Hello,

We hire out lifting gear to sheet-metal shops, and we repair it in our own workshop. We need a vacuum lifter for flat steel sheet that hangs in an overhead crane's hook. The loading bays have neither mains nor compressed air at the crane, and we don't want anything that has to be charged. We would take 200 a year, at no more than 6,000 euros each.

It must carry one sheet level, up to 600 kg. Full sheets are 2500 x 1250 mm, from 2 mm thick. Half sheets of 1250 x 1250 mm must also fit, after resetting by hand without tools. The sheets are oily, and the halls are between 0 and 40 °C.

One person works alone, with the crane's pendant in one hand. Gripping and letting go must need no second control, and no slip of the hand may drop a hanging sheet. That person should steer from at least 250 mm outside the long edge of a full sheet, and needs somewhere to lay the pendant (100 x 60 mm, about 350 mm long).

Most of the cranes are rated at 1 t, so keep the lifter under 280 kg. The hook needs an opening of 140 x 70 mm. Headroom is short: no more than 1.6 m from the hook's seat to the sheet. Hoists run at up to 8 m/min.

We work to EN 13155. The grip must be at least twice the rated load, with a reserve and a warning if vacuum is lost.

Between jobs it stands on a flat floor, with its gripping faces at least 100 mm clear of the dirt. Whatever wears must be replaceable with ordinary hand tools and, where possible, standard spares.

Regards,
Fleet manager

**Design reasoning**

**What the sheets and the crane ask for**

The rated sheet weighs 5.9 kN, so the grip must be 11.8 kN. A 2 mm full sheet weighs only 49 kg, but it sags. With a lifter of about 240 kg, the hook carries 840 kg, or 8.2 kN. The only energy available is the hoist's pull.

**1. Six pads, because thin sheet sags**

Four pads at the ends, 1760 mm apart, leave 1465 mm free between seals 295 mm across. A 2 mm sheet sags there by 5wL⁴/384EI = 66 mm and peels away. A middle pair cuts the longest free span to 637 mm and the sag to about 2.4 mm. Only the plates inside the seals, 230 mm across, count for grip: six give 0.249 m².

**2. The crane's pull makes the vacuum, through reeved chains**

A piston in a barrel draws the vacuum. The simplest drive is one chain straight to the piston. Before the pads pull on the sheet, however, only the lifter's own 2.4 kN can pull. On an effective area of 0.086 m² that gives at most 28 kPa, or 7.0 kN of grip, little more than the sheet's weight.

Instead, two chains run from the hook, under rollers on the piston's spindle, and up to anchors on the cover. This multiplies the pull by 1.9 low in the stroke and about 1.7 at its top. The lifter's weight then gives nearly twice that, at most 53 kPa or 13.2 kN, before the pads pull on the sheet.

The price is stroke. The piston travels 100 mm and sweeps 8.6 litres. With an estimated 3.3 litres in pads, hoses and the room left under the piston, that gives 101 x 8.6/11.9 = 73 kPa. Sheets above about 160 kg pull the piston to its stop, and the stop carries the rest.

**3. A piston seal that does not slide**

At the stop no stroke is left to make up a leak, so leakage matters more than friction. A sliding ring would need oil and would leak as it wears. A nitrile diaphragm on a polyester ply rolls in the 15 mm gap between the piston (316 mm) and the bore (346 mm). Its rims are clamped from 3 to 2.4 mm.

Barrel and cover are sand castings. At 200 a year a pattern costs little, and one casting brings flange, bosses and ports that a welded barrel would need as separate pieces. This serves the price.

**4. Letting go only when the chains are slack**

A hand valve would be a second control, and a slip could drop the sheet. Instead, the valve in the piston is stepped by landing. Once the piston rests on the base, the spindle sinks 33 mm further. Two crown cams then turn a pinned rotor by 45° going down and 45° coming up. Deep slots leave the valve shut; shallow ones hold it about 5 mm open. One lift grips, the next leaves the sheet behind. A hanging load keeps the spindle's collar against its stop, so the valve cannot step.

A fast hoist lowers at 133 mm/s, which asks up to 6.9 l/s from under the piston. Two loose rubber discs over twelve 10 mm ports (942 mm²) let it out at about 7 m/s.

**5. Short headroom**

The roller head sinks into a well in the cover; at its lowest, its plates reach 48 mm below the cover's top. At full stroke the hook's seat is about 1.35 m above the sheet. The 7 mm grade 80 chain carries about 4 kN a leg, and the sling is rated at 2 t. The spindle takes 8.2 x 1.66 = 13.6 kN. It is 50 mm C45, chromed, in a bronze bush.

**6. A frame that resets by hand**

The beam is 100 x 80 x 4 hollow section in S355. With the outer crossarms at their limit, each hangs about 2.2 kN at 1.085 m from its bracket: 2.4 kNm, or about 62 MPa. Stock section, sawn and drilled, is the cheapest way to that stiffness.

Three crossarms of 60 x 60 x 4 are clamped by star knobs: the outer two slide along the beam, and the middle one stays between the brackets. The pad holders slide under levers. Outer pads set from 864 to 2271 mm apart. Pulled in, the six cover 1159 x 811 mm, inside a half sheet. Each pad has its own shut-off valve.

**7. Pads that share the load**

Each pad hangs on a 20 mm stem between two springs, on a ball that tilts 10°. At 100 kg a pad, the stem sinks about 14 of its 20 mm below mid-travel. At 1.3 kN, tubular seats stop it before the coils close. Nitrile seals stand up to oily sheet and snap on without screws.

**8. Steering and parking**

The handle reaches 951 mm from the centre, 326 mm beyond a full sheet's edge, and carries a sloping tray for the pendant. Four pinned legs drop 275 mm and hold the pads 155 mm off the floor.

**How the pieces are made**

- Barrel (grey iron), cover (ductile iron), piston (A356): sand cast with draft and machining stock. The bore is honed only where the diaphragm rolls.
- Pad plates and holders (A356): gravity die cast. At 1,200 a year each, a die pays.
- Spindle, cams, stems, seats, bushes, air valve: turned. The cams' teeth are milled, then case-hardened.
- Chain rollers (42CrMo4): turned, with the track induction-hardened under the links.
- Base, head plates, beam brackets, guard sides, gauge hood, tray: laser-cut, folded where needed.
- Beam, crossarms, legs, guard roof: sawn section, then welded or drilled.
- Saddles: bent flat bar. Handle: bent tube. Springs: coiled.
- Diaphragm and pad seals: moulded. Gasket and discs: cut from sheet.
- Bought: chain sling, gauges, ball valves, brass tees, hose fittings, knobs, levers, pins and fasteners. Tees tied to the beam save a special manifold.

**Hoses**

Two ports low on the barrel feed eight clear 13 mm hoses. The hoses to the outer tees bow out behind the beam, with length for the tees' travel along it. There are no cables.

**Order of assembly**

1. Build valve, rotor and cams into the spindle.
2. Fit seat, exhaust discs, spindle, lift stop and diaphragm to the piston.
3. Lower the piston into the barrel, connect the cover gauge's tube, and fit the cover.
4. Fit roller head, chains, gauges, air valve and guards.
5. Bolt on the base with its gasket. Slide the three crossarms onto the beam, then bolt the generator on, with the middle crossarm between its brackets.
6. Slide on legs and pad units; fit end stops, hoses, handle and tray.
7. Test for load and leaks.

In service, seals pull off by two nubs and a plug drains the barrel. Changing the diaphragm is the long job: the chains and the roller head come off first, then the cover with its 28 screws.

**Check against the brief**

- 600 kg: beam met, 62 MPa against a yield of 355 MPa; chains met, 840 kg on a sling rated at 2 t. The bending of the cover's cast uprights has still to be calculated, and the whole lifter to be proof-tested.
- Grip of twice the load: 73 kPa x 0.249 m² = 18.2 kN, or 3.1 times; with the larger piston, 65 kPa gives 16.2 kN, or 2.7 times. To be tested, since the hose and pad volume is an estimate.
- EN 13155 reserve and warning: **missed**. Above about 160 kg no stroke is left, and at any load two gauges are the only warning. About 3 litres of air can leak in before the grip falls to twice the load. The lifter can't be declared to the standard until the piston holds the full load short of its stop and trips a mechanical alarm on entering its spare stroke: the reeving has to go, and a straight pull on about 8.2 kN / 65 kPa = 0.126 m² leaves about half the stroke spare. The grip before lift-off then falls from 13.2 to about 4.7 kN, less than the heaviest sheet weighs, but each kN lifted adds 0.249 / 0.126 = 2.0 kN of grip; that has to be tested.
- Full and half sheets: met for pad positions, reset with knobs and levers alone. Sag of about 2.4 mm at 2 mm thickness to be tested.
- Carried level: not shown. The pads lie evenly about the hook, but handle and tray hang on one side; the tilt has to be worked out and, if need be, balanced by a weight opposite.
- No supply and no second control: met.
- No release while hanging: **missed**, though it holds as long as the chains are taut. A sheet caught on an obstacle can slacken the chains and step the valve, so the operator must watch the landing. The piston's fall must be slowed as well as the spindle's sinking, since the vacuum goes as the piston comes down; only chains left slack for several seconds may end the grip or step the valve. The delay has to be tested, also for the wait that it adds to each landing, and a longer snag still depends on the operator. That stays open until the buyer has been asked about it.
- Steering distance: met, 326 mm for the 250 asked. Pendant, 100 mm wide: met, in a tray 126 mm wide inside; its last 27 mm stand out of the open end.
- Mass under 280 kg: about 240 kg expected with the present piston, to be weighed; the larger one may take it past the limit, so its mass must be calculated before it is drawn in.
- Hook opening, at least 140 x 70 mm: met, 160 x 80 mm, of which about 148 mm in height stays free above the coupling links. Headroom, at most 1.6 m: met, under 1.37 m with the pads at their lowest.
- Hoist at 8 m/min: to be tested. Air enters above the piston through one 10 mm hole, which cushions its fall but makes it lag.
- Oily sheet, 0 to 40 °C: nitrile chosen; seal life to be tested.
- Parking clearance, at least 100 mm: met, 155 mm, as long as each outer pad's holder stands at least 142 mm from the leg's bracket, centre to centre; closer in, the pad blocks the leg. Whether it can tip on feet 340 mm apart, with someone leaning on the handle, isn't worked out yet.
- Repair with hand tools: met for seals, hoses, chains and clamps and, with the cover off, for diaphragm and guide bush. The wiper and the bushes of rollers and pad holders are pressed in, so these must be supplied as made-up spares. Pad seals and diaphragm are special parts, not standard spares.
- 6,000 euros: not costed, which must be done before release. Sand castings, stock section and bought fittings serve it.

One vacuum circuit feeds all six pads, so a torn seal drains them all until its valve is shut. Each pad's hose needs a flow-stop valve that shuts by itself on such a rush of air; tests must show that it stays open in normal gripping and that five pads then hold the load.

I haven't yet built any of these changes into the model that follows, and I can't release it until all of them are in and tested.

design.py (build123d, millimetres) builds the pieces and their assembly, and ends with product, the parts list, where each made piece names the folder of its shop programs. Its other words: bodies: what moves as one, the first standing still; joins: how the copies of a body hold; joints: a tree, each at 0 in the pose drawn; stops: copies that meet at the end of a range; followers: pushed along until they touch; springs: their two ends; cables: drawn only; order: each copy with the way it comes from, and how far; show: about six seconds of the product at work; stands: false if it is held, hung or bolted down; mounted: what a wall, door or bench holds; pushed: stays until it is moved on; slings: cloth or cord fast to two bodies; part_of: the larger machine; carries: the load of its use; yearly: how many are made in a year; spec: the ratings, loads, sizes and flows of such a product; tools: tool points with their payload. Part 1 of 3:

FILE: design.py
"""Self-powered vacuum sheet lifter with six pads: the crane's pull on two chains raises a piston, which draws the vacuum."""
import math
from functools import cache

from build123d import *

UP, DOWN = (Align.CENTER, Align.CENTER, Align.MIN), (Align.CENTER, Align.CENTER, Align.MAX)
SIDES = (1, -1)
PAYLOAD_KG = 600  # over about 160 kg the lift stop carries what the piston can't, and the full stroke's 0.7 bar holds three times this load
SHEET_L, SHEET_W, SHEET_T = 2500, 1250, 2  # the load

# ---------------------------------------------------------------- threads and stock
# Pipe threads are made up with sealant; screws without a lock nut, and the anchors' nuts, are set with thread locker
G14, G38 = 13.16, 16.662  # pipe threads G1/4 and G3/8, ISO 228
PITCH = {3: 0.5, 4: 0.7, 5: 0.8, 6: 1, 8: 1.25, 10: 1.5, 12: 1.75, 16: 2, 20: 2.5, G14: 1.337, G38: 1.337}
FINE = 1.5  # pitch of the air valve's threads
TAP_DRILL = {3: 2.5, 4: 3.3, 5: 4.2, 6: 5, 8: 6.8, 10: 8.5, 12: 10.2, G14: 11.8, G38: 15.5}
CLEAR = {3: 3.4, 4: 4.5, 5: 5.5, 6: 6.6, 8: 9, 10: 11, 12: 13, 16: 17}
HEXAGON = {6: (10, 5.2), 8: (13, 6.8), 12: (18, 10.8), 16: (24, 14.8), 20: (30, 18)}  # nuts: across flats, height
SINK = {4: 8.96, 6: 13.44, 8: 17.92}  # heads of ISO 10642
T076, T19, T30, T48, T64, T79, T95, T127 = 0.76, 1.9, 3.04, 4.76, 6.35, 7.94, 9.53, 12.7  # stock sheet and plate
EDGE, BOLT_HOLE = 0.5, 16.5  # usual lead-in chamfer; close clearance for M16
WASHER, LOCK_WASHER = (17, 30, 3), (17.4, 27.4, 3.5)  # M16: bore, outside, thickness

# ---------------------------------------------------------------- beam and crossarms
BEAM_L, BEAM_W, BEAM_H, BEAM_WALL, BEAM_R, BEAM_Z = 2450, 80, 100, 4, 8, 291  # hollow section 100 x 80 x 4
BEAM_TOP = BEAM_Z + BEAM_H / 2
BEAM_STOP_Y, BEAM_STOP_UP, STOP_WASHER = 30, 32, (10.5, 30, 2.5)  # screw and large washer that keep the crossarms on
BEAM_SLEEVE, BEAM_SLEEVE_HOLE, BEAM_SLEEVE_SINK = (17.2, 2), 17.5, 23.5  # tubes through the beam for its bolts, welded in countersinks and dressed flush
BEAM_VENT_D, BEAM_VENT_X = 16, 1200  # underneath, for the galvanising bath
TUBE, TUBE_WALL, TUBE_R = 60, 4, 8  # crossarms and legs
ARM_L, ARM_X, ARM_Z, ARM_STOP_Y = 940, 932, 209, 445
SADDLE_L, SADDLE_PLAY, STOP_HEAD_R = 100, 1, 6.5  # the last: of the screws that keep holders and legs on
SADDLE_H = BEAM_TOP - ARM_Z - TUBE / 2  # inside, above the crossarm
ARM_IN, MIDDLE_HOLDER_IN = 448, 137  # travels toward the middle: of an outer crossarm, and of a holder until its stem meets the barrel
PLUG_HEAD, PLUG_DEEP, PLUG_GRIP = 10, 17, 0.06
WELD_NUT = {10: (17, 8), 12: (19, 10)}  # DIN 929: across flats, height

# ---------------------------------------------------------------- parking legs
SLEEVE, SLEEVE_WALL, SLEEVE_R, ARM_SLEEVE_L, LEG_SLEEVE_L = 70, 4, 8, 75, 70
LEG_Y, LEG_L, LEG_FOOT, LEG_DROP = 170, 432, 120, 275
LEG_PIN_D, LEG_PIN_GRIP, SLEEVE_HOLE, LEG_HOLE = 10, SLEEVE, 10.2, 10.5
LEG_HOLES = (ARM_Z - LEG_FOOT, ARM_Z - LEG_FOOT + LEG_DROP)  # stowed, lowered
LEG_STOP = LEG_HOLES[1] + LEG_SLEEVE_L / 2 + STOP_HEAD_R + 0.5  # the screw's head lands on the sleeve

# ---------------------------------------------------------------- pad units
PAD_Y, STEM_OFF = 395, 52
HOLDER, HOLDER_L, HOLDER_R, HOLDER_BORE, HOLDER_BORE_R, DIE_DRAFT = 78, 72, 10, 61, 6, 2
BOSS_D, BOSS_LOW, BOSS_HIGH, BOSS_RING_D, BOSS_RING_H, BOSS_RIB = 38, -54, 39.5, 46, 10, 7
LEVER_BOSS_D, LEVER_BOSS_X = 22, 44
STEM_BUSH_D, STEM_BUSH_BORE, STEM_BUSH_L, STEM_BUSH_FLANGE, STEM_BUSH_T = 25, 20.3, 25, 38, 3  # the springs keep the flanges on their seats
STEM_D, STEM_TOP, STEM_THREAD, FLOAT = 20, 380, 56, 20
STEM_KEY, STEM_SOCKET, STEM_CHIP_ROOM = 10, 8, 12  # a hexagon key holds the stem while its nuts are run on
BALL_D, BALL_Z, BALL_PLAY, NECK_D, COLLAR_D, COLLAR_Z, TILT = 32, 50, 0.15, 18, 24, (68, 71), 10  # ball joint
BALL_AT, NECK_R = SHEET_T + BALL_Z, 1.5
SEAT_D, SEAT_BORE, SEAT_FLANGE, SEAT_T = 25.4, 20.5, 38, 2
GUIDE_LOW, GUIDE_HIGH = ARM_Z + BOSS_LOW - STEM_BUSH_T, ARM_Z + BOSS_HIGH + STEM_BUSH_T
SEAT_L = GUIDE_LOW - FLOAT - COLLAR_Z[1]
NUT_Z = GUIDE_HIGH + FLOAT + SEAT_L
SPRING_L = SEAT_L + FLOAT - SEAT_T
# A stem carries 1.3 kN on its springs before it meets its stop; with both springs free, its nut starts by hand
UPPER_SPRING = {"wire": 5.5, "outer": 39, "active_coils": 7.5, "free_length": 100, "fitted_length": SPRING_L}
LOWER_SPRING = {"wire": 4.5, "outer": 35, "active_coils": 7, "free_length": 100, "fitted_length": SPRING_L}
PAD_R, PAD_LOW, PAD_TOP, HUB_R, HUB_TOP, SOCKET_D, SOCKET_FLOOR = 115, 9, 17, 38, 52, 16, 33
PAD_RIM_R, PAD_RIM_TOP, HUB_BLEND, BLIND_BOSS_D = 108, 22, 5, 18
HUB_HOLLOW = (28, 27)  # cored from below
RIBS, RIB_T, RIB_END = 4, 7, 107
PROP_RIBS, PROP_RIB_LOW = 6, 5.5  # ribs under the plate keep thin sheet flat and end the ledge's squeeze
PORT_R, PORT_BOSS_D, PORT_TOP, PORT_TAP, SCREEN_T = 80, 30, 26, 11, 2
CAP_D, CAP_T, CAP_MOUTH, CAP_FLARE, CAP_SCREW_R, CAP_SCREWS, CAP_TAP = 74, 13, 26, 33, 27, 4, 15
SEAL_D, SEAL_RIM_R, SEAL_TOP, SEAL_NUBS, SEAL_BLEND = 295, 122.5, 26, 2, 8
SEAL_BITE, LIP_PROUD = 1, 6  # drawn as moulded, with its lip just on the sheet; landing folds the lip up until the ledge bears
SEAL_LEDGE_R, SEAL_LEDGE_Z = 108, LIP_PROUD - SEAL_BITE  # the ledge under the plate
SEAL_WAYS, SEAL_WAY = 12, (6, 2)  # channels across the ledge lead the vacuum out to the lip
SEAL_BORE_R, SEAL_LUGS, SEAL_LUG = PAD_R - 1.5, 12, (3, 10, 3)  # stretched over the plate's rim, with lugs that catch above it
PORT_TURN = (-115, 90, -118, -93, -50, 97)  # how each pad is turned on its ball

# ---------------------------------------------------------------- barrel and base
FLOOR_Z, GASKET_T, BASE_D, DOUBLER_D = 367, 5, 480, 400
BASE_LOW, DOUBLER_LOW = FLOOR_Z - T79, FLOOR_Z - T79 - T95
DRAIN_AT, DRAIN_ROOM, DRAIN_PLUG = (-90, 110), 24, (10, 7)  # lets out oil and water that the pads have drawn in; the plug's length and key
BASE_SPACER = (8.4, 21, 4)  # the base's screws are tightened on these, which squeezes the gasket by a fifth
BASE_SCREWS, BASE_SCREW_R, BASE_TAP = 16, 212, 15.5
GASKET_R, GASKET_HOLE = (185, 245), 23  # inner edge and holes
GASKET_WINDOW = (34, 48, 5)  # between the screws, room for the rubber to bulge into: across, along, corner radius
BRACKET_L, BRACKET_X, BRACKET_PLAY = 90, 103, 0.5
BRACKET_H = DOUBLER_LOW - (BEAM_Z - BEAM_H / 2)
BARREL_Z, DISC_R, DISC_TOP, DISC_RIM, DISC_RIM_H = FLOOR_Z + BASE_SPACER[2], 250, 393, 8, 3
LOW_R, HIGH_R, STEP_Z, BARREL_WALL = 177, 185, 480, 12
BORE_R, BORE_LOW, BORE_STOCK = HIGH_R - BARREL_WALL, 488, 3  # machined and honed as far down as the diaphragm rolls
FLANGE_R, FLANGE_Z, BARREL_TOP, PILOT_EDGE = 209.8, 636, 652, 1  # the flange's machined rim centres the cover
COVER_DOWEL, DOWEL_IN, DOWEL_HOLE, DOWEL_PLAY = (6, 16), 9, 5.985, 0.4  # clocks the cover; a light press, which grey iron bears
OUTLET_X, OUTLET_Z, OUTLET_BOSS_D = 186, 454, 34
GAUGE_Y, GAUGE_Z, GAUGE_BOSS_D = -186, 450, 30
LABEL_Y, LABEL_Z, LABEL_PAD, LABEL, LABEL_SCREWS = -191, 594, (140, 80), (122, 62), (110, 50)
LUG_X, LUG_W, LUG_H, LUG_SCREWS, LUG_TAP = 194, 56, 106, (30, 74), 11

# ---------------------------------------------------------------- cover with its uprights
COVER_R, COVER_LOW, COVER_PARTING, COVER_TOP, SKIRT_R, SKIRT_Z = 218, BARREL_TOP, 665, 669, 210, 634
COVER_SCREW_R, COVER_SINK = 198, (11, 6.5)  # 28 sunk M6 screws
COVER_SCREW_ANGLES = [half + 18.5 + 11 * k for half in (0, 180) for k in range(14)]
UPRIGHT_FOOT, UPRIGHT_HEAD, UPRIGHT_TOP = (127, 210, 36), (136, 200, 31.5), 896  # inner x, outer x, half width
SLOT_FOOT, SLOT_HEAD = (184, 15), (188.5, 19.5)  # the chain's room in an upright: back, half width
ANCHOR_X, ANCHOR_Y, ANCHOR_Z, ANCHOR_SPOT, ANCHOR_HOLE = 163, 29.8, 874, 32, 20.5  # the bolt, its spot faces and its holes
ANCHOR_PIN, ANCHOR_THREAD, ANCHOR_SPACER = (20, 60), 22, (26.9, 3.2, 13)  # the nut seats on a shoulder, and two tubes centre the chain
WEB_Y, WEB_X, WEB_TOP, WEB_T = 73, 100, 830, (16, 10)
WELL_TOP, WELL_FLOOR, WELL_FLOOR_Z, WELL_R, WELL_WALL, WELL_LOW = (226, 128), (116, 124), 609, 40, 11, 586
BUSH_D, BUSH_FLANGE, BUSH_T, BUSH_NOSE, BUSH_SCREW_R, BUSH_SCREWS = 64, 104, 8, (64, 20), 43, 8
BUSH_TOP, WIPER = WELL_FLOOR_Z + 7, (56, 5, 7)  # the bush stands above what gathers in the well; its wiper's outside, seat and height
BUSH_GROOVE, BUSH_GROOVE_Z = (53, 5), (576, 594)  # packed with grease
AIR_AT, TOP_GAUGE_AT = (27, -143), (-40, -148)  # the air valve lets the room above the piston breathe
ELBOW_PAD = (21, 4)  # under the gauge, for the elbow of its tube to the vacuum
AIR_D, AIR_H, AIR_SPIGOT, AIR_THREAD, AIR_BORE, AIR_CHAMBER = 54, 44, (24, 16), (36, 10), 16, (28, 8)  # threads and passages
AIR_CAP_H, AIR_CAP_BEVEL, AIR_PORT, AIR_RELIEF = 44, 11, (14, 22), (1.2, 3)
AIR_CORNER_R, AIR_CORNER_Z = 8, 6  # one quarter of the cap is square; below it a round band is left to grip it by
AIR_DISC, AIR_LOBE, AIR_INLET = (20, 6), (13.5, 5), 10  # the loose disc, the reach and width of its lobes, and its hole
ORING, ORING_SEAT, AIR_PILOT = (40, 3.5), (49.5, 2.7), (40, 2.5)
GUARD_X, GUARD_Y, GUARD_W, GUARD_EAVE, GUARD_FOOT, GUARD_HOLE, GUARD_BEND, ROOF_WALL = 78, -143, 62, 107, 44, 31, 5, 4
ROOF_LEG, GUARD_FOOT_R, HOOD_ANKLE, HOOD_FOOT_R = 40, 18, 12, 6
HOOD_R, HOOD_BACK, HOOD_DEEP, HOOD_FOOT_W, HOOD_FOOT_X, HOOD_HOLE_X, HOOD_BEND, HOOD_KNEE, HOOD_HEEL = 48, -187, 50, 25, 98, 85, 3, 436, 14
GUARD_BOSS_D, GUARD_Z, HOOD_BOSS_D, HOOD_Z = 22, COVER_TOP + 4, 30, DISC_TOP + 7  # the feet stand on bosses

# ---------------------------------------------------------------- piston, spindle and alternating valve
PISTON_DOWN, PISTON_UP, LOST, VALVE_LIFT = 42, 58, 33, 6
BUFFER_D, BUFFER_H, BUFFER_R = 20, 3, 120
PISTON_Z = FLOOR_Z + BUFFER_H + PISTON_DOWN
PISTON_R, PISTON_H, PISTON_WALL, PISTON_FLOOR, PISTON_PAD_R, PISTON_PAD = 158, 142, 22, 14, 68, 26
PISTON_TOP, PAD_Z = PISTON_Z + PISTON_H, PISTON_Z + PISTON_PAD
FLOOR_BOSS_R, EXHAUST_ANGLES, TAPPING_ANGLE, TAPPING_BOSS_D = 100, (135, 315), 45, 20  # bosses in the floor: two exhaust valves, and the tapping for the cover's gauge
EXHAUST_BOSS_D, EXHAUST_DISC, EXHAUST_PORT, EXHAUST_PORT_R, EXHAUST_PORTS = 50, (46, 4), 10, 13.5, 6
EXHAUST_PIN, EXHAUST_THREAD, EXHAUST_TAP = (8, 10), 11, 13  # the shoulder screw that a disc rises on
EXHAUST_LIFT = EXHAUST_PIN[1] - EXHAUST_DISC[1]
RING_R, RING_SCREW_R, RING_SCREWS, RING_TAP = (134, 159), 142, 12, 15.5
SKIN, RIM_T, RIM_GAP = 2, 3, 2.4  # the diaphragm's wall, its two rims, and the gaps that squeeze them when metal meets metal
RIM_R, RIM_SEAT_R = (149, 190), (148, 192)  # where the rims and their seats end, short of the screws
PLY, PLY_R = 0.5, (152, 184)  # the fabric ends under the rims, so that rubber alone seals
FOLD_Z = 522  # middle of the diaphragm's fold
STOP_D, STOP_FLANGE_H, STOP_BODY_D, STOP_H, STOP_CAP, STOP_BORE = 124, 35, 80, 62, 12, 70.4
STOP_SCREW_R, STOP_SCREWS, STOP_TAP, STOP_VENT = 51, 8, 17.5, (12, 10)
SPINDLE_D, SPINDLE_PLAY, SPINDLE_COLLAR, SPINDLE_TOP, SPINDLE_FLAT, HEAD_GAP = 50, 0.12, (70, 12), 742, 695, 36
SPINDLE_Z = PAD_Z + STOP_H - STOP_CAP - SPINDLE_COLLAR[1]
CAM_D, CAM_BORE, CAM_PLAY, CAM_ROOM, CAM_SLOT, CAM_RAMP, CAM_TEETH = 38, 26, 0.1, 61, 6.35, 35, 4
CAM_FLANGE, CAM_SCREW_R, CAM_GUIDE = (69, 5), 29, (14, 3)
LOW_RAMP_Z, LOW_TIP_Z, SHALLOW_Z, DEEP_Z = 25, 28, 14.2, 6.5  # above the spindle's foot
HIGH_TIP_Z, HIGH_RAMP_Z, HIGH_SLOT_Z, HIGH_ROOF_Z, CAM_DOWEL_Z = 35, 38, 48.5, 52, 56.5
INDEX_Z, ROTOR_D, ROTOR_H, ROTOR_BORE, INDEX_PIN, INDEX_REACH = SPINDLE_Z + 11, 25, 12, 8, (5, 12), 18.5
PIN_HOLE = INDEX_PIN[0] - 0.03  # reamed under size, for a press fit
SPRING_POCKET, SPINDLE_PILOT = (12.5, 93), (9, 128)
VALVE_SEAT_D, VALVE_BORE, VALVE_SEAT_FLANGE, VALVE_LIP = 30, 20, (40, 4), (24, 2.4)
VALVE_POCKET = (50, 11)  # the valve lies sunk in the pad, which the lower cam's flange lands on
VALVE_SEAT_Z = PAD_Z - VALVE_POCKET[1]
VALVE_DISC, DISC_TAP, VALVE_HEAD_T, VALVE_TIP_Z, CLIP = (34, 4), 10, 3, SPINDLE_Z + 45, (6, 12, 0.7)
DISC_SPIGOT, DISC_WASHER, LIP_BITE = (9, 3.2), (5.3, 15, 1), 0.4  # the washer seats on the spigot; the lip presses into the disc
VALVE_Z = VALVE_SEAT_Z + VALVE_LIP[1] - LIP_BITE + VALVE_DISC[1]  # underside of the stem's head
CLIP_Z = INDEX_Z + ROTOR_H / 2 + 0.2
VALVE_SPRING = {"wire": 1, "outer": 11.5, "active_coils": 20, "free_length": 100, "fitted_length": round(SPINDLE_Z + SPRING_POCKET[1] - CLIP_Z - CLIP[2], 1)}

# ---------------------------------------------------------------- roller head and chain sling
HEAD_BOLT_Z, HEAD_FOOT, HEAD_FOOT_R, HEAD_CORNER, ROLLER_X, ROLLER_Z = 720, 24, 59, (74, 30), 66, 786
HEAD_BOLT_L, HEAD_BOLT_THREAD = 90, 38  # ISO 4014
ROLLER_W, ROLLER_R, TREAD_R, TREAD_W, GROOVE_R, GROOVE_W, ROLLER_FILLET = 35, 41, 34, 27, 26.5, 9, 1.5
AXLE_D, AXLE_END, AXLE_THREAD, GREASE_TAP, GREASE_WAY, WRAPPED = 25, 37, 24, 7, 3, (28, 15)  # journal, grease way and bushes
GREASE_DEEP, GREASE_LEAN, GREASE_OUT = 50, 35, 15  # a slanted hole leads from its end to the gap between the bushes
CHAIN_WIRE, CHAIN_PITCH, CHAIN_W, CHAIN_LINKS, CHAIN_R, LINK_PLAY = 7, 21, 24, 20, 41, 0.04  # grade 80 chain 7 x 21, EN 818-2
END_WIRE, END_INSIDE, END_REACH = 9, 21, 60  # end link on the anchor bolt
COUPLER_WIRE, COUPLER_L, COUPLER_W, COUPLER_X = 9, 55, 27, 13
MASTER_WIRE, MASTER_L, MASTER_W = 16, 160, 80

# ---------------------------------------------------------------- handle and tray
HANDLE_D, HANDLE_WALL, HANDLE_Z, HANDLE_END, HANDLE_FRONT, HANDLE_BEND = 32, 2, 570, 60, -935, 130
HANDLE_X = LUG_X + T64 + HANDLE_D / 2
TRAY_W, TRAY_L, TRAY_H, TRAY_BEND, TRAY_CORNER, TRAY_STRAP = 130, 325, 62, 2, (42, 26), 40
TRAY_Y, TRAY_Z, TRAY_TILT, TRAY_SCREW_Y = -730, 520, 7.5, (-625, -535)
TRAY_SLEEVE, TRAY_SLEEVE_HOLE = (10, 1.5), 10.2  # tubes through the handle, which the tray's screws are tightened on
TRAY_WINDOWS, TRAY_WINDOW, TRAY_FIRST, TRAY_STEP, TRAY_WINDOW_Z, TRAY_DRAIN, TRAY_HOLES = 7, (20, 10), 38, 38, 50, 9, (120, 205)

# ---------------------------------------------------------------- vacuum lines
HOSE_D, HOSE_BORE, BARB_HEX, BARB_L, BARB_THREAD = 18, 13, (19, 7), 28, 8
TEE_D, TEE_ARM, TEE_DEEP, NIPPLE_L, NIPPLE_THREAD = 24.4, 24, 11, 80, 10
COCK_L, COCK_MALE, COCK_DEEP, COCK_AF, COCK_BORE, COCK_BALL, COCK_STEM, COCK_H, COCK_LEVER = 43, 9, 9.5, 21, 8, 11.2, 5, 27, 48
INNER_TEE_X, OUTER_TEE_X, TIE_OFF, TIE = OUTLET_X + NIPPLE_L - 2 * NIPPLE_THREAD + TEE_ARM, 700, 19, (7.6, 1.6)
OUTER_TEE_Z = BEAM_TOP + TEE_D / 2
GAUGE_TUBE_D, ELBOW_D, ELBOW_AXIS, ELBOW_REACH, ELBOW_SOCKET = 4, 10.5, 8, 18.5, 15  # the cover gauge's tube and its push-in elbows
COVER_STUD, PISTON_STUD = (G14, 7, 16, 5.5), (5, 4, 8, 4)  # an elbow's thread and its length, its hexagon and that one's height
GAUGE_DEPTH, GAUGE_NECK, GAUGE_THREAD, GAUGE_SWEEP = 27.5, 8, 11, 270


# ================================================================ features that many pieces share
def at(x, y, z, up=(0, 0, 1), along=None):
    """A place whose z points along up."""
    return Location(Plane((x, y, z), x_dir=along, z_dir=up))


def polar(r, angle):
    return r * math.cos(math.radians(angle)), r * math.sin(math.radians(angle))


def ring_of(r, count, start=0):
    return [polar(r, start + 360 * k / count) for k in range(count)]


def grid_of(a, b):
    return [(i * a / 2, j * b / 2) for i in SIDES for j in SIDES]


def section(*corners):
    """Half section for a revolve about z: corners (r, z), or (r, z, radius) where one is rounded."""
    with BuildSketch(Plane.XZ) as sketch:
        Polygon(*[c[:2] for c in corners], align=None)
        for r, z, radius in (c for c in corners if len(c) == 3):
            fillet(sketch.vertices().sort_by_distance((r, z, 0))[0], radius)
    return sketch.sketch


def drill_depth(d, tap_depth):
    """Full-diameter depth of the tap drill under a blind thread."""
    return tap_depth + 1.6 * PITCH[d]


def drilled(d, depth):
    """A blind hole down from the present places, with the drill's point."""
    Cylinder(d / 2, depth, align=DOWN, mode=Mode.SUBTRACT)
    with Locations((0, 0, -depth)):
        Cone(0, d / 2, 0.3 * d, align=DOWN, mode=Mode.SUBTRACT)


def tapped(d, depth):
    """A blind thread down from the present places."""
    drilled(TAP_DRILL[d], drill_depth(d, depth))
    Cylinder(d / 2, depth, align=DOWN, mode=Mode.SUBTRACT)


def bored(d, depth):
    Cylinder(d / 2, depth, align=DOWN, mode=Mode.SUBTRACT)


def hollow_section(w, h, wall, r, plane):
    with BuildSketch(plane) as sketch:
        RectangleRounded(w, h, r)
        RectangleRounded(w - 2 * wall, h - 2 * wall, r - wall, mode=Mode.SUBTRACT)
    return sketch.sketch


def ring(bore, outside, height):
    with BuildPart() as p:
        Cylinder(outside / 2, height, align=UP)
        if bore:
            Hole(bore / 2)
    return p.part


def boss(d, height):
    """A cast boss, with draft, up from the present places."""
    Cone(d / 2 + height / 10, d / 2, height, align=UP)


def tube(d, wall, length):
    return ring(d - 2 * wall, d, length)


def coil(spring):
    with BuildPart() as p:
        Cylinder(spring["outer"] / 2, spring["fitted_length"], align=UP)
        Cylinder(spring["outer"] / 2 - spring["wire"], spring["fitted_length"], align=UP, mode=Mode.SUBTRACT)
    return p.part


# ================================================================ generator housing
def barrel_bosses():
    """Pads for handle, outlets, gauge and name plate, reaching into the wall."""
    with BuildPart() as p:
        for s in SIDES:
            with BuildSketch(Plane((s * LUG_X, 0, HANDLE_Z), x_dir=(0, 0, 1), z_dir=(s, 0, 0))):
                SlotOverall(LUG_H + 2, LUG_W + 2)
            extrude(amount=-30)
            with Locations(at(s * OUTLET_X, 0, OUTLET_Z, (s, 0, 0))):
                Cylinder(OUTLET_BOSS_D / 2, 20, align=DOWN)
        with Locations(at(0, GAUGE_Y, GAUGE_Z, (0, -1, 0))):
            Cylinder(GAUGE_BOSS_D / 2, 20, align=DOWN)
        with BuildSketch(Plane.XZ.offset(-LABEL_Y)):
            with Locations((0, LABEL_Z + 4)):
                RectangleRounded(LABEL_PAD[0], LABEL_PAD[1] + 8, 6)
        extrude(amount=-30)
    return p.part


HOOD_HOLES = [(s * HOOD_HOLE_X, HOOD_BACK + HOOD_HEEL - HOOD_FOOT_W / 2) for s in SIDES]


def barrel_body(stock=0):
    """The barrel as cast, with stock on its two joint faces and round its flange."""
    low, top, flange, cored = BARREL_Z - stock, BARREL_TOP + stock, FLANGE_R + stock, BORE_R - BORE_STOCK
    rim = DISC_TOP + DISC_RIM_H
    with BuildPart() as p:
        revolve(section((0, low), (DISC_R, low), (DISC_R, rim, 3), (DISC_R - DISC_RIM + 2, rim), (DISC_R - DISC_RIM, DISC_TOP), (LOW_R, DISC_TOP, 8),
                        (LOW_R, STEP_Z - 3, 3), (HIGH_R, STEP_Z + 1, 3), (HIGH_R, FLANGE_Z, 4), (flange, FLANGE_Z), (flange, top), (0, top)))
        add(barrel_bosses())
        with Locations(*[(x, y, DISC_TOP) for x, y in HOOD_HOLES]):
            boss(HOOD_BOSS_D, HOOD_Z - DISC_TOP)
        revolve(section((0, low), (LOW_R - BARREL_WALL, low), (LOW_R - BARREL_WALL, STEP_Z - 4, 6), (cored, STEP_Z + 2, 6), (cored, top), (0, top)), mode=Mode.SUBTRACT)
    return p.part


BASE_HOLES = ring_of(BASE_SCREW_R, BASE_SCREWS, 180 / BASE_SCREWS)
COVER_HOLES = [polar(COVER_SCREW_R, a) for a in COVER_SCREW_ANGLES]
LUG_HOLES = [(s, y, HANDLE_Z + z) for s in SIDES for y, z in grid_of(*LUG_SCREWS)]
LABEL_HOLES = [(x, LABEL_Z + z) for x, z in grid_of(*LABEL_SCREWS)]
COVER_TAP, HOOD_TAP, LABEL_TAP, BORE_EDGE = 18.5, 11, 7, 2
DOWEL_AT = (COVER_SCREW_R, 0)


def make_barrel():
    with BuildPart() as p:
        add(barrel_body())
        chamfer(p.faces().sort_by(Axis.Z)[-1].outer_wire().edges(), PILOT_EDGE)
        with Locations((0, 0, BARREL_TOP)):
            bored(2 * BORE_R, BARREL_TOP - BORE_LOW)
            bored(2 * RIM_SEAT_R[1], RIM_GAP)  # seat of the diaphragm's outer rim
        with Locations((*DOWEL_AT, BARREL_TOP)):
            drilled(DOWEL_HOLE, DOWEL_IN + 1)
        with Locations((0, 0, BARREL_TOP - RIM_GAP)):  # eased edge under the diaphragm
            Cone(BORE_R, BORE_R + BORE_EDGE, BORE_EDGE, align=DOWN, mode=Mode.SUBTRACT)
        with Locations(*[(x, y, BARREL_TOP) for x, y in COVER_HOLES]):
            tapped(6, COVER_TAP)
        with Locations(*[at(x, y, BARREL_Z, (0, 0, -1)) for x, y in BASE_HOLES]):
            tapped(8, BASE_TAP)
        with Locations(*[at(s * LUG_X, y, z, (s, 0, 0)) for s, y, z in LUG_HOLES]):
            tapped(6, LUG_TAP)
        with Locations(*[at(s * OUTLET_X, 0, OUTLET_Z, (s, 0, 0)) for s in SIDES]):  # G3/8 outlets
            bored(G38, 25)
        with Locations(at(0, GAUGE_Y, GAUGE_Z, (0, -1, 0))):  # G1/4 for the gauge
            bored(G14, 25)
        with Locations(*[at(x, LABEL_Y, z, (0, -1, 0)) for x, z in LABEL_HOLES]):
            tapped(3, LABEL_TAP)
        with Locations(*[(x, y, HOOD_Z) for x, y in HOOD_HOLES]):
            tapped(6, HOOD_TAP)
    return p.part


def upright():
    """One channel-shaped post that anchors a chain."""
    (foot_in, foot_out, foot_y), (head_in, head_out, head_y) = UPRIGHT_FOOT, UPRIGHT_HEAD
    with BuildPart() as p:
        for z, back, half in ((COVER_TOP, foot_out, foot_y), (UPRIGHT_TOP, head_out, head_y)):
            with BuildSketch(Plane.XY.offset(z)):
                with Locations((back - 60, 0)):
                    RectangleRounded(120, 2 * half, 9)
        loft(ruled=True)
        with BuildSketch(Plane.XZ) as side:
            Polygon((foot_in, COVER_TOP), (COVER_R, COVER_TOP), (COVER_R, UPRIGHT_TOP), (head_in, UPRIGHT_TOP), align=None)
            fillet(side.vertices().sort_by_distance((head_in, UPRIGHT_TOP, 0))[0], 18)
        extrude(amount=foot_y + 1, both=True, mode=Mode.INTERSECT)
        for z, (back, half) in ((COVER_TOP, SLOT_FOOT), (UPRIGHT_TOP, SLOT_HEAD)):
            with BuildSketch(Plane.XY.offset(z)):
                with Locations((back - 50, 0)):
                    RectangleRounded(100, 2 * half, 6)
        loft(mode=Mode.SUBTRACT)
    return p.part


def well():
    """The room that the roller head sinks into."""
    with BuildPart() as p:
        for z, (w, h) in ((WELL_FLOOR_Z, WELL_FLOOR), (COVER_TOP, WELL_TOP)):
            with BuildSketch(Plane.XY.offset(z)):
                RectangleRounded(w, h, WELL_R)
        loft()
    return p.part


GUARD_HOLES = [(s * (GUARD_X + GUARD_HOLE), GUARD_Y) for s in SIDES]


def cover_body(stock=0):
    """The cover as cast, with stock on its joint face, in its skirt, under its well and on the elbow's pad."""
    joint_face = [(BORE_R - 7, COVER_LOW), (BORE_R - 5, COVER_LOW - stock)] * bool(stock)
    with BuildPart() as p:
        revolve(section((0, COVER_LOW), *joint_face, (SKIRT_R - stock, COVER_LOW - stock), (SKIRT_R - stock * 0.8, SKIRT_Z), (COVER_R - 0.6, SKIRT_Z), (COVER_R, COVER_PARTING),
                        (COVER_R - 0.1, COVER_TOP - 2), (COVER_R - 2, COVER_TOP), (0, COVER_TOP)))
        for z, (w, h) in ((WELL_LOW, WELL_FLOOR), (COVER_LOW, WELL_TOP)):
            with BuildSketch(Plane.XY.offset(z)):
                RectangleRounded(w + 2 * WELL_WALL, h + 2 * WELL_WALL, WELL_R + WELL_WALL)
        loft()
        if stock:
            extrude(p.faces().sort_by(Axis.Z)[0], amount=stock, taper=10)
        with Locations(at(*TOP_GAUGE_AT, COVER_LOW, (0, 0, -1))):
            boss(ELBOW_PAD[0] - stock / 5, ELBOW_PAD[1] + stock)
        with Locations(*[(x, y, COVER_TOP) for x, y in GUARD_HOLES]):
            boss(GUARD_BOSS_D, GUARD_Z - COVER_TOP)
        with PolarLocations(0, 2):
            add(upright())
        for z, t in zip((COVER_TOP, WEB_TOP), WEB_T):  # the web that braces the uprights against each other
            with BuildSketch(Plane.XY.offset(z)):
                with BuildLine():
                    FilletPolyline((-ANCHOR_X + 12, 27), (-WEB_X, WEB_Y), (WEB_X, WEB_Y), (ANCHOR_X - 12, 27), radius=50)
                    offset(amount=t / 2, side=Side.BOTH)
                make_face()
        loft(ruled=True)
        add(well(), mode=Mode.SUBTRACT)
    return p.part


BUSH_HOLES = ring_of(BUSH_SCREW_R, BUSH_SCREWS, 180 / BUSH_SCREWS)
GUARD_TAP = 10


def make_cover():
    with BuildPart() as p:
        add(cover_body())
        chamfer([e for e in p.edges().filter_by(GeomType.CIRCLE) if abs(e.radius - SKIRT_R) < 0.01 and abs(e.arc_center.Z - SKIRT_Z) < 0.01], PILOT_EDGE)
        with Locations(at(*DOWEL_AT, COVER_LOW, (0, 0, -1))):
            drilled(COVER_DOWEL[0] + DOWEL_PLAY, COVER_DOWEL[1] - DOWEL_IN + 1)
        with Locations((0, 0, WELL_FLOOR_Z)):
            bored(BUSH_D, 30)
            with Locations(*BUSH_HOLES):
                bored(8, 30)
        with Locations(*[(x, y, COVER_TOP) for x, y in COVER_HOLES]):
            CounterBoreHole(CLEAR[6] / 2, COVER_SINK[0] / 2, COVER_SINK[1], COVER_TOP - COVER_LOW)
        with Locations(*[at(s * ANCHOR_X, 40, ANCHOR_Z, (0, 1, 0)) for s in SIDES]):
            bored(ANCHOR_HOLE, 80)
        with Locations(*[at(s * ANCHOR_X, e * ANCHOR_Y, ANCHOR_Z, (0, -e, 0)) for s in SIDES for e in SIDES]):
            bored(ANCHOR_SPOT, 4)
        with Locations((*AIR_AT, COVER_TOP)):
            bored(AIR_SPIGOT[0], 18)
            bored(*ORING_SEAT)  # for the O-ring 40 x 3.5
        with Locations((*TOP_GAUGE_AT, COVER_TOP)):  # G1/4 for the gauge above and its elbow below
            bored(G14, COVER_TOP - COVER_LOW + ELBOW_PAD[1])
        with Locations(*[(x, y, GUARD_Z) for x, y in GUARD_HOLES]):
            tapped(6, GUARD_TAP)
    return p.part


def make_anchor_spacer():
    return tube(*ANCHOR_SPACER)


def make_base_plate():
    with BuildPart() as p:
        with BuildSketch():
            Circle(BASE_D / 2)
            with Locations(DRAIN_AT):  # Rp 1/4
                Circle(G14 / 2, mode=Mode.SUBTRACT)
        extrude(amount=T79)
        with Locations(*[at(x, y, 0, (0, 0, -1)) for x, y in BASE_HOLES]):
            CounterSinkHole(CLEAR[8] / 2, SINK[8] / 2, T79, 90)
    return p.part


def make_base_doubler():
    """Welded under the base plate, between its screws; the brackets hang on it."""
    with BuildPart() as p:
        with BuildSketch():
            Circle(DOUBLER_D / 2)
            with Locations(DRAIN_AT):
                Circle(DRAIN_ROOM / 2, mode=Mode.SUBTRACT)
        extrude(amount=T95)
    return p.part


def make_gasket():
    with BuildPart() as p:
        with BuildSketch():
            Circle(GASKET_R[1])
            Circle(GASKET_R[0], mode=Mode.SUBTRACT)
            with Locations(*BASE_HOLES):
                Circle(GASKET_HOLE / 2, mode=Mode.SUBTRACT)
            with PolarLocations(BASE_SCREW_R, BASE_SCREWS):
                RectangleRounded(*GASKET_WINDOW, mode=Mode.SUBTRACT)
        extrude(amount=GASKET_T)
    return p.part


def make_beam_bracket():
    with BuildPart() as p:
        with BuildSketch() as plate:
            with Locations((0, (BRACKET_H - BEAM_H) / 2)):
                Rectangle(BRACKET_L, BRACKET_H)
            fillet(plate.vertices().group_by(Axis.Y)[0], 5)
            Circle(CLEAR[12] / 2, mode=Mode.SUBTRACT)
        extrude(amount=T95)
    return p.part


def make_name_plate():
    with BuildPart() as p:
        with BuildSketch():
            RectangleRounded(*LABEL, 3)
            with GridLocations(*LABEL_SCREWS, 2, 2):
                Circle(CLEAR[3] / 2, mode=Mode.SUBTRACT)
        extrude(amount=T076)
    return p.part


def make_guard_side():
    """A gable with a foot; the inner face stands on x = 0."""
    with BuildPart() as p:
        with BuildSketch(Plane.XZ) as bent:
            Polygon((0, 0), (GUARD_FOOT, 0), (GUARD_FOOT, T48), (T48, T48), (T48, GUARD_EAVE + GUARD_W), (0, GUARD_EAVE + GUARD_W), align=None)
            fillet(bent.vertices().sort_by_distance((T48, T48, 0))[0], GUARD_BEND)
            fillet(bent.vertices().sort_by_distance((0, 0, 0))[0], GUARD_BEND + T48)
        extrude(amount=GUARD_W / 2, both=True)
        with BuildSketch(Plane.YZ):
            Polygon((-GUARD_W, 0), (GUARD_W, 0), (GUARD_W, GUARD_EAVE - GUARD_W / 2), (0, GUARD_EAVE + GUARD_W / 2), (-GUARD_W, GUARD_EAVE - GUARD_W / 2), align=None)
        extrude(amount=GUARD_FOOT, mode=Mode.INTERSECT)
        fillet(p.edges().filter_by(Axis.Z).group_by(Axis.X)[-1], GUARD_FOOT_R)
        with Locations((GUARD_HOLE, 0, T48)):
            bored(CLEAR[6], T48)
    return p.part


def make_guard_roof():
    with BuildPart() as p:
        with BuildSketch(Plane.YZ):
            Polygon((0, 0), (ROOF_LEG, 0), (ROOF_LEG, ROOF_WALL), (ROOF_WALL, ROOF_WALL), (ROOF_WALL, ROOF_LEG), (0, ROOF_LEG), align=None)
        extrude(amount=GUARD_X, both=True)
    return p.part


def make_gauge_hood():
    """An arch on two feet; the arch's back edge lies on y = 0, and its legs reach back round the barrel."""
    rise, knee, out, toe = GAUGE_Z - HOOD_Z, HOOD_KNEE - HOOD_Z, HOOD_R + T30, HOOD_HEEL - HOOD_FOOT_W
    with BuildPart() as p:
        with BuildSketch(Plane.XZ.offset(-HOOD_HEEL)):
            with BuildLine():
                FilletPolyline((HOOD_FOOT_X, 0), (HOOD_R, 0), (HOOD_R, rise), radius=HOOD_BEND + T30)
                CenterArc((0, rise), HOOD_R, 0, 180)
                FilletPolyline((-HOOD_R, rise), (-HOOD_R, 0), (-HOOD_FOOT_X, 0), radius=HOOD_BEND + T30)
                Line((-HOOD_FOOT_X, 0), (-HOOD_FOOT_X, T30))
                FilletPolyline((-HOOD_FOOT_X, T30), (-out, T30), (-out, rise), radius=HOOD_BEND)
                CenterArc((0, rise), out, 0, 180)
                FilletPolyline((out, rise), (out, T30), (HOOD_FOOT_X, T30), radius=HOOD_BEND)
                Line((HOOD_FOOT_X, T30), (HOOD_FOOT_X, 0))
            make_face()
        extrude(amount=HOOD_HEEL + HOOD_DEEP, dir=(0, -1, 0))
        with BuildSketch(Plane.YZ):
            Polygon((toe, 0), (HOOD_HEEL, 0), (HOOD_HEEL, knee), (0, rise), (0, rise + 2 * out), (-HOOD_DEEP, rise + 2 * out), (-HOOD_DEEP, knee), (toe, HOOD_ANKLE), align=None)
        extrude(amount=HOOD_FOOT_X + 1, both=True, mode=Mode.INTERSECT)
        fillet([e for e in p.edges().filter_by(Axis.Z) if abs(e.center().X) > HOOD_FOOT_X - 1], HOOD_FOOT_R)
        with Locations(*[(s * HOOD_HOLE_X, HOOD_HEEL - HOOD_FOOT_W / 2, T30) for s in SIDES]):
            bored(CLEAR[6], T30)
    return p.part


def make_air_valve_body():
    (spigot, reach), (thread, length), (chamber, deep) = AIR_SPIGOT, AIR_THREAD, AIR_CHAMBER
    (sunk, wide), (pilot, step), top = AIR_RELIEF, AIR_PILOT, AIR_H + length
    with BuildPart() as p:
        revolve(section((AIR_BORE / 2, -reach), (spigot / 2 - 1, -reach), (spigot / 2, 1 - reach), (spigot / 2, -step - wide), (spigot / 2 - sunk, -step - wide),
                        (spigot / 2 - sunk, -step), (pilot / 2 - EDGE, -step), (pilot / 2, EDGE - step), (pilot / 2, 0),
                        (AIR_D / 2, 0), (AIR_D / 2, AIR_H - EDGE), (AIR_D / 2 - EDGE, AIR_H), (thread / 2 - sunk, AIR_H), (thread / 2 - sunk, AIR_H + wide), (thread / 2, AIR_H + wide),
                        (thread / 2, top - 1), (thread / 2 - 1, top), (chamber / 2, top), (chamber / 2, top - deep), (AIR_BORE / 2, top - deep)))
    return p.part


AIR_CAP_THREAD, AIR_CAP_ROOM, AIR_CAP_HOLES = 11, (24, 32), ((AIR_PORT[0], -35), (6, -105))


def make_air_valve_cap():
    (room, high), r, shoulder = AIR_CAP_ROOM, AIR_D / 2, AIR_CAP_H - AIR_CAP_BEVEL
    with BuildPart() as p:
        revolve(section((0, 0), (r - EDGE, 0), (r, EDGE), (r, shoulder), (r - AIR_CAP_BEVEL, AIR_CAP_H), (0, AIR_CAP_H)))
        with BuildSketch(Plane.XY.offset(AIR_CORNER_Z)) as corner:
            Rectangle(r, r, align=(Align.MAX, Align.MAX))
            fillet(corner.vertices().sort_by_distance((-r, -r, 0))[0], AIR_CORNER_R)
        extrude(amount=shoulder - AIR_CORNER_Z)
        revolve(section((0, 0), (0, high), (room / 2, high), (room / 2, AIR_CAP_THREAD + 2.5), ((AIR_THREAD[0] - FINE) / 2, AIR_CAP_THREAD + 2.5),
                        ((AIR_THREAD[0] - FINE) / 2, AIR_CAP_THREAD), (AIR_THREAD[0] / 2, AIR_CAP_THREAD), (AIR_THREAD[0] / 2, 0)), mode=Mode.SUBTRACT)
        for d, angle in AIR_CAP_HOLES:
            with Locations(at(*polar(r + 3, angle), AIR_PORT[1], (*polar(1, angle), 0))):
                bored(d, r - 2)
    return p.part


def make_air_valve_disc():
    """Air goes out round it, while its lobes lie against the cap; air comes in by its hole alone, which cushions the piston's fall"""
    with BuildPart() as p:
        with BuildSketch():
            Circle(AIR_DISC[0] / 2)
            with PolarLocations(0, 3):
                Rectangle(*AIR_LOBE, align=(Align.MIN, Align.CENTER))
            Circle(AIR_LOBE[0], mode=Mode.INTERSECT)
            Circle(AIR_INLET / 2, mode=Mode.SUBTRACT)
        extrude(amount=AIR_DISC[1])
    return p.part


# ================================================================ piston, spindle and valve
RING_HOLES, STOP_HOLES = ring_of(RING_SCREW_R, RING_SCREWS, 15), ring_of(STOP_SCREW_R, STOP_SCREWS, 180 / STOP_SCREWS)
CAM_HOLES = ring_of(CAM_SCREW_R, 4, 45)
EXHAUSTS, TAPPING_AT = [polar(FLOOR_BOSS_R, angle) for angle in EXHAUST_ANGLES], polar(FLOOR_BOSS_R, TAPPING_ANGLE)
EXHAUST_HOLES = [(x + a, y + b) for x, y in EXHAUSTS for a, b in ring_of(EXHAUST_PORT_R, EXHAUST_PORTS)]
TAPPING_TAP = PISTON_STUD[1] + 3


def piston_body(stock=0):
    """The cup as cast, with stock outside, on the rim, on the pad and on the bosses beside it."""
    inner, taper = PISTON_R - PISTON_WALL, 3 * bool(stock)
    with BuildPart() as p:
        revolve(section((0, -stock), (PISTON_R + stock, -stock, 4), (PISTON_R + stock + taper, PISTON_H + stock, 2), (inner, PISTON_H + stock), (inner - 4, PISTON_FLOOR, 8),
                        (PISTON_PAD_R + 10, PISTON_FLOOR, 6), (PISTON_PAD_R - stock * 0.8, PISTON_PAD + stock), (0, PISTON_PAD + stock)))
        for d, places in ((EXHAUST_BOSS_D, EXHAUSTS), (TAPPING_BOSS_D, [TAPPING_AT])):
            with Locations(*[(x, y, PISTON_FLOOR) for x, y in places]):
                boss(d - stock / 5, PISTON_PAD + stock - PISTON_FLOOR)
    return p.part


def make_piston():
    with BuildPart() as p:
        add(piston_body())
        with BuildSketch(Plane.XY.offset(PISTON_H)):  # seat of the diaphragm's inner rim
            Circle(PISTON_R + 1)
            Circle(RIM_SEAT_R[0], mode=Mode.SUBTRACT)
        extrude(amount=-RIM_GAP, mode=Mode.SUBTRACT)
        fillet(p.edges().filter_by(GeomType.CIRCLE).sort_by_distance((PISTON_R, 0, PISTON_H - RIM_GAP))[0], 2)
        with Locations((0, 0, PISTON_PAD)):
            bored(*VALVE_POCKET)
            CounterBoreHole(VALVE_SEAT_D / 2, VALVE_SEAT_FLANGE[0] / 2 + 0.25, VALVE_POCKET[1] + VALVE_SEAT_FLANGE[1], PISTON_PAD)
            with Locations(*STOP_HOLES):
                tapped(10, STOP_TAP)
            with Locations(*EXHAUSTS):
                tapped(6, EXHAUST_TAP)
            with Locations(*EXHAUST_HOLES):
                bored(EXHAUST_PORT, PISTON_PAD)
            with Locations(TAPPING_AT):
                bored(5, TAPPING_TAP)
                bored(TAP_DRILL[5], PISTON_PAD)
        with Locations(*[(x, y, PISTON_H) for x, y in RING_HOLES]):
            tapped(6, RING_TAP)
    return p.part


def make_exhaust_disc():
    """Lies loose on its ports: it lets the air out under a sinking piston, whatever the alternating valve does, and shuts as the piston rises."""
    with BuildPart() as p:
        with BuildSketch():
            Circle(EXHAUST_DISC[0] / 2)
            Circle(EXHAUST_PIN[0] / 2 + 0.25, mode=Mode.SUBTRACT)
        extrude(amount=EXHAUST_DISC[1])
    return p.part


INNER_RIM_Z, OUTER_RIM_Z = PISTON_TOP - RIM_GAP, BARREL_TOP - RIM_GAP


def rolled(depth):
    """Corners of the diaphragm's wall from piston to barrel, at a depth under the face that lies on them."""
    fold = (BORE_R - PISTON_R) / 2
    bottom = (FOLD_Z - fold + depth, fold - depth - 0.1)
    return [(PISTON_R + depth, INNER_RIM_Z + depth, 2 + depth), (PISTON_R + depth, *bottom), (BORE_R - depth, *bottom), (BORE_R - depth, OUTER_RIM_Z + depth, 2 + depth)]


PLY_BACK = [(PLY_R[0], INNER_RIM_Z), (PLY_R[0], INNER_RIM_Z + PLY), *rolled(PLY), (PLY_R[1], OUTER_RIM_Z + PLY), (PLY_R[1], OUTER_RIM_Z)]


def make_diaphragm_ply():
    """A knitted sleeve on the vacuum's side of the diaphragm, which takes the pull and the wear."""
    with BuildPart() as p:
        revolve(section(*PLY_BACK, *rolled(0)[::-1]))
    return p.part


def make_diaphragm():
    """Rolls between piston and bore; it is moulded onto its ply."""
    low, high = INNER_RIM_Z, OUTER_RIM_Z
    with BuildPart() as p:
        revolve(section((RIM_R[0], low), *PLY_BACK, (RIM_R[1], high), (RIM_R[1], high + RIM_T), (BORE_R + 3, high + RIM_T), (BORE_R + 2.5, high + SKIN), *rolled(SKIN)[::-1],
                        (PISTON_R - 2.5, low + SKIN), (PISTON_R - 3, low + RIM_T), (RIM_R[0], low + RIM_T)))
    return p.part


def make_clamp_ring():
    with BuildPart() as p:
        with BuildSketch():
            Circle(RING_R[1])
            Circle(RING_R[0], mode=Mode.SUBTRACT)
            with Locations(*RING_HOLES):
                Circle(CLEAR[6] / 2, mode=Mode.SUBTRACT)
        extrude(amount=T64)
    return p.part


def make_guide_bush():
    """The flange's upper face lies on z = 0; the nose takes the lift stop."""
    bore, seat, top, low = SPINDLE_D / 2, BUSH_D / 2 - 0.02, BUSH_TOP - WELL_LOW, -BUSH_T - BUSH_NOSE[1]
    wiper, ledge = WIPER[0] / 2, top - WIPER[1]
    with BuildPart() as p:
        revolve(section((bore + 1, low), (BUSH_NOSE[0] / 2 - EDGE, low), (BUSH_NOSE[0] / 2, low + EDGE), (BUSH_NOSE[0] / 2, -BUSH_T), (BUSH_FLANGE / 2, -BUSH_T), (BUSH_FLANGE / 2, 0),
                        (seat, 0), (seat, top - 1), (seat - 1, top), (wiper + EDGE, top), (wiper, top - EDGE), (wiper, ledge), (bore, ledge), (bore, low + 1)))
        with Locations(*[(0, 0, z - WELL_LOW) for z in BUSH_GROOVE_Z]):
            bored(*BUSH_GROOVE)
        with Locations(*BUSH_HOLES):
            bored(CLEAR[8], BUSH_T)
    return p.part


def make_lift_stop():
    """The spindle's collar lifts the piston by it."""
    flange, body, bore, guide, roof = STOP_D / 2, STOP_BODY_D / 2, STOP_BORE / 2, SPINDLE_D / 2 + 0.1, STOP_H - STOP_CAP
    with BuildPart() as p:
        revolve(section((bore + 1, 0), (flange, 0), (flange, STOP_FLANGE_H - 1), (flange - 1, STOP_FLANGE_H), (body, STOP_FLANGE_H, 2), (body, STOP_H - 1), (body - 1, STOP_H),
                        (guide, STOP_H), (guide, roof + 1), (guide + 1, roof), (bore, roof), (bore, 1)))
        with Locations(*[(x, y, STOP_FLANGE_H) for x, y in STOP_HOLES]):
            bored(CLEAR[10], STOP_FLANGE_H)
        with Locations(*[at(x, y, STOP_VENT[1], (x, y, 0)) for x, y in ring_of(STOP_D / 2, 4)]):  # air to the valve
            bored(STOP_VENT[0], 30)
    return p.part

def make_spindle():
    r, (collar, thick), top = (SPINDLE_D - SPINDLE_PLAY) / 2, SPINDLE_COLLAR, SPINDLE_TOP - SPINDLE_Z
    (pilot, pilot_top), (pocket, pocket_top) = SPINDLE_PILOT, SPRING_POCKET
    with BuildPart() as p:
        revolve(section((CAM_D / 2 + 1, 0), (collar / 2 - EDGE, 0), (collar / 2, EDGE), (collar / 2, thick - EDGE), (collar / 2 - EDGE, thick), (r, thick, 1), (r, top - 3), (r - 3, top), (0, top),
                        (0, pilot_top + 0.3 * pilot), (pilot / 2, pilot_top), (pilot / 2, pocket_top), (pocket / 2, pocket_top), (pocket / 2, CAM_ROOM), (CAM_D / 2, CAM_ROOM), (CAM_D / 2, 1)))
        with Locations(*[(0, s * (HEAD_GAP / 2 + 10), SPINDLE_FLAT - SPINDLE_Z) for s in SIDES]):  # flats for the head plates
            Box(SPINDLE_D, 20, 80, align=UP, mode=Mode.SUBTRACT)
        with Locations(at(0, r, HEAD_BOLT_Z - SPINDLE_Z, (0, 1, 0))):
            bored(BOLT_HOLE, SPINDLE_D)
        with Locations(at(0, r, CAM_DOWEL_Z, (0, 1, 0))):
            bored(PIN_HOLE, 10)
        with Locations(*[(x, y, thick) for x, y in CAM_HOLES]):
            bored(4, thick)
    return p.part


def crown(base, ramp, tip, floors, hand):
    """A ring from z = base with four ramps that fall, in the sense of hand, from one radial slot to the next."""
    slope, reach = math.tan(math.radians(CAM_RAMP)), CAM_D / 2 + 3
    with BuildPart() as p:
        with BuildSketch(Plane.XY.offset(base)):
            Circle((CAM_D - CAM_PLAY) / 2)
            Circle(CAM_BORE / 2, mode=Mode.SUBTRACT)
        extrude(amount=tip - base)
        with BuildPart(mode=Mode.PRIVATE) as notch:
            with BuildSketch(Plane.YZ):
                Polygon((-hand * reach, ramp + slope * reach), (hand * reach, ramp - slope * reach), (hand * reach, ramp + slope * reach), align=None)
            extrude(amount=reach, dir=(1, 0, 0))
            with BuildSketch():
                Polygon((0, 0), (reach, -reach), (reach, reach), align=None)
            extrude(amount=2 * tip, mode=Mode.INTERSECT)
        with PolarLocations(0, CAM_TEETH, 180 / CAM_TEETH):
            add(notch.part, mode=Mode.SUBTRACT)
        for k, floor in enumerate(floors):
            with Locations(Location((0, 0, floor), (0, 0, 90 * k))):
                Box(CAM_D + 2, CAM_SLOT, tip, align=UP, mode=Mode.SUBTRACT)
    return p.part


def make_lower_cam():
    """Deep slots leave the valve on its seat; shallow ones carry it up."""
    with BuildPart() as p:
        with Locations((0, 0, -CAM_FLANGE[1])):
            Cylinder(CAM_FLANGE[0] / 2, CAM_FLANGE[1], align=UP)
        Cylinder((CAM_D - CAM_PLAY) / 2, CAM_GUIDE[1], align=UP)
        add(crown(CAM_GUIDE[1], LOW_RAMP_Z, LOW_TIP_Z, (DEEP_Z, SHALLOW_Z), 1))
        with Locations((0, 0, CAM_GUIDE[1])):
            bored(CAM_GUIDE[0], 20)
        with Locations((0, 0, -CAM_FLANGE[1])):
            Cone(CAM_GUIDE[0] / 2 + 1, CAM_GUIDE[0] / 2, 1, align=UP, mode=Mode.SUBTRACT)
        with Locations(*[at(x, y, -CAM_FLANGE[1], (0, 0, -1)) for x, y in CAM_HOLES]):
            CounterSinkHole(CLEAR[4] / 2, SINK[4] / 2, CAM_FLANGE[1], 90)
    return p.part


def make_upper_cam():
    """Drawn teeth up; z = 0 lies against the bottom of the spindle's bore."""
    roof, slot = CAM_ROOM - HIGH_ROOF_Z, CAM_ROOM - HIGH_SLOT_Z
    with BuildPart() as p:
        revolve(section((SPRING_POCKET[0] / 2 + 0.25, 0), ((CAM_D - CAM_PLAY) / 2 - 1, 0), ((CAM_D - CAM_PLAY) / 2, 1), ((CAM_D - CAM_PLAY) / 2, roof), (SPRING_POCKET[0] / 2 + 0.25, roof)))
        add(crown(roof, CAM_ROOM - HIGH_RAMP_Z, CAM_ROOM - HIGH_TIP_Z, (slot, slot), -1))
        with Locations(at(*polar(CAM_D / 2, -45), CAM_ROOM - CAM_DOWEL_Z, (1, -1, 0))):
            bored(INDEX_PIN[0] + 0.1, 14)
    return p.part


def make_valve_stem():
    neck, groove, tip = INDEX_Z - ROTOR_H / 2 - VALVE_Z, CLIP_Z - VALVE_Z, VALVE_TIP_Z - VALVE_Z
    head, shank, journal = VALVE_DISC[0] / 2, CAM_GUIDE[0] / 2 - 0.05, ROTOR_BORE / 2 - 0.03
    spigot, low = DISC_SPIGOT[0] / 2, -DISC_SPIGOT[1]
    with BuildPart() as p:
        revolve(section((0, low), (spigot, low), (spigot, 0), (head, 0), (head, VALVE_HEAD_T - EDGE), (head - EDGE, VALVE_HEAD_T),
                        (shank, VALVE_HEAD_T, 1), (shank, neck - EDGE), (shank - EDGE, neck),
                        (journal, neck), (journal, groove - 0.05), (CLIP[0] / 2, groove - 0.05), (CLIP[0] / 2, groove + CLIP[2]), (journal, groove + CLIP[2]),
                        (journal, tip - 1), (journal - 1, tip), (0, tip)))
        with Locations(at(0, 0, low, (0, 0, -1))):
            tapped(5, DISC_TAP)
    return p.part


def make_index_rotor():
    with BuildPart() as p:
        Cylinder(ROTOR_D / 2, ROTOR_H)
        chamfer(p.edges().filter_by(GeomType.CIRCLE), EDGE)
        Hole(ROTOR_BORE / 2)
        with Locations(at(ROTOR_D / 2, 0, 0, (1, 0, 0))):
            bored(PIN_HOLE, ROTOR_D)
    return p.part


def make_valve_disc():
    with BuildPart() as p:
        with BuildSketch():
            Circle(VALVE_DISC[0] / 2)
            Circle(DISC_SPIGOT[0] / 2 - 0.15, mode=Mode.SUBTRACT)  # stretched over the spigot
        extrude(amount=VALVE_DISC[1])
    return p.part


def make_valve_seat():
    """z = 0 is flush with the floor of its pocket."""
    (flange, thick), (lip, high), shank, low = VALVE_SEAT_FLANGE, VALVE_LIP, VALVE_SEAT_D / 2 + 0.035, PISTON_Z + 1 - VALVE_SEAT_Z
    with BuildPart() as p:
        revolve(section((VALVE_BORE / 2, low), (shank - EDGE, low), (shank, low + 1.5), (shank, -thick), (flange / 2, -thick), (flange / 2, 0),
                        (lip / 2 + 1, 0), (lip / 2 - 1, high), (VALVE_BORE / 2, high)))
    return p.part


def make_valve_spring():
    return coil(VALVE_SPRING)


# ================================================================ roller head
def make_head_plate():
    """Lies flat, with the spindle's bolt at the origin."""
    rise, (corner, radius), foot = ROLLER_Z - HEAD_BOLT_Z, HEAD_CORNER, HEAD_FOOT_R - HEAD_FOOT
    lean = math.degrees(math.atan2(rise - foot, corner) - math.asin((radius - HEAD_FOOT_R) / math.hypot(rise - foot, corner)))
    (fx, fy), (cx, cy) = polar(HEAD_FOOT_R, lean - 90), polar(radius, lean - 90)
    with BuildPart() as p:
        with BuildSketch():
            Polygon((fx, foot + fy), (corner + cx, rise + cy), (corner, rise + radius), (-corner, rise + radius), (-corner - cx, rise + cy), (-fx, foot + fy), align=None)
            with Locations((0, foot)):
                Circle(HEAD_FOOT_R)
            with Locations(*[(s * corner, rise) for s in SIDES]):
                Circle(radius)
            with Locations((0, 0), *[(s * ROLLER_X, rise) for s in SIDES]):
                Circle(BOLT_HOLE / 2, mode=Mode.SUBTRACT)
        extrude(amount=T127)
    return p.part


def make_chain_roller():
    """Flat links ride on the hardened treads, standing links in the groove."""
    half = [(WRAPPED[0] / 2, ROLLER_W / 2), (ROLLER_R - 1, ROLLER_W / 2), (ROLLER_R, ROLLER_W / 2 - 1), (ROLLER_R, TREAD_W / 2),
            (TREAD_R, TREAD_W / 2, ROLLER_FILLET), (TREAD_R, GROOVE_W / 2), (GROOVE_R, GROOVE_W / 2, ROLLER_FILLET)]
    with BuildPart() as p:
        revolve(section(*[(r, -z, *radius) for r, z, *radius in half], *half[::-1]))
    return p.part


def make_roller_pin():
    """Its shoulders space the head plates, under nuts set to 120 N m; it is greased from the front end, at +z."""
    shoulder, end, journal = HEAD_GAP / 2, HEAD_GAP / 2 + AXLE_END, AXLE_D / 2 - 0.02
    half = [(0, end), (6.7, end), (8, end - 1.3), (8, shoulder), (journal - 0.3, shoulder), (journal, shoulder - 0.8)]
    with BuildPart() as p:
        revolve(section(*[(r, -z) for r, z in half], *half[::-1]))
        with Locations((0, 0, end)):
            tapped(6, GREASE_TAP)
            drilled(TAP_DRILL[6], GREASE_DEEP)
        with Locations(at(0, AXLE_D / 2, 0, (0, *polar(1, -GREASE_LEAN)))):
            Cylinder(GREASE_WAY / 2, 2 * GREASE_OUT, mode=Mode.SUBTRACT)
    return p.part
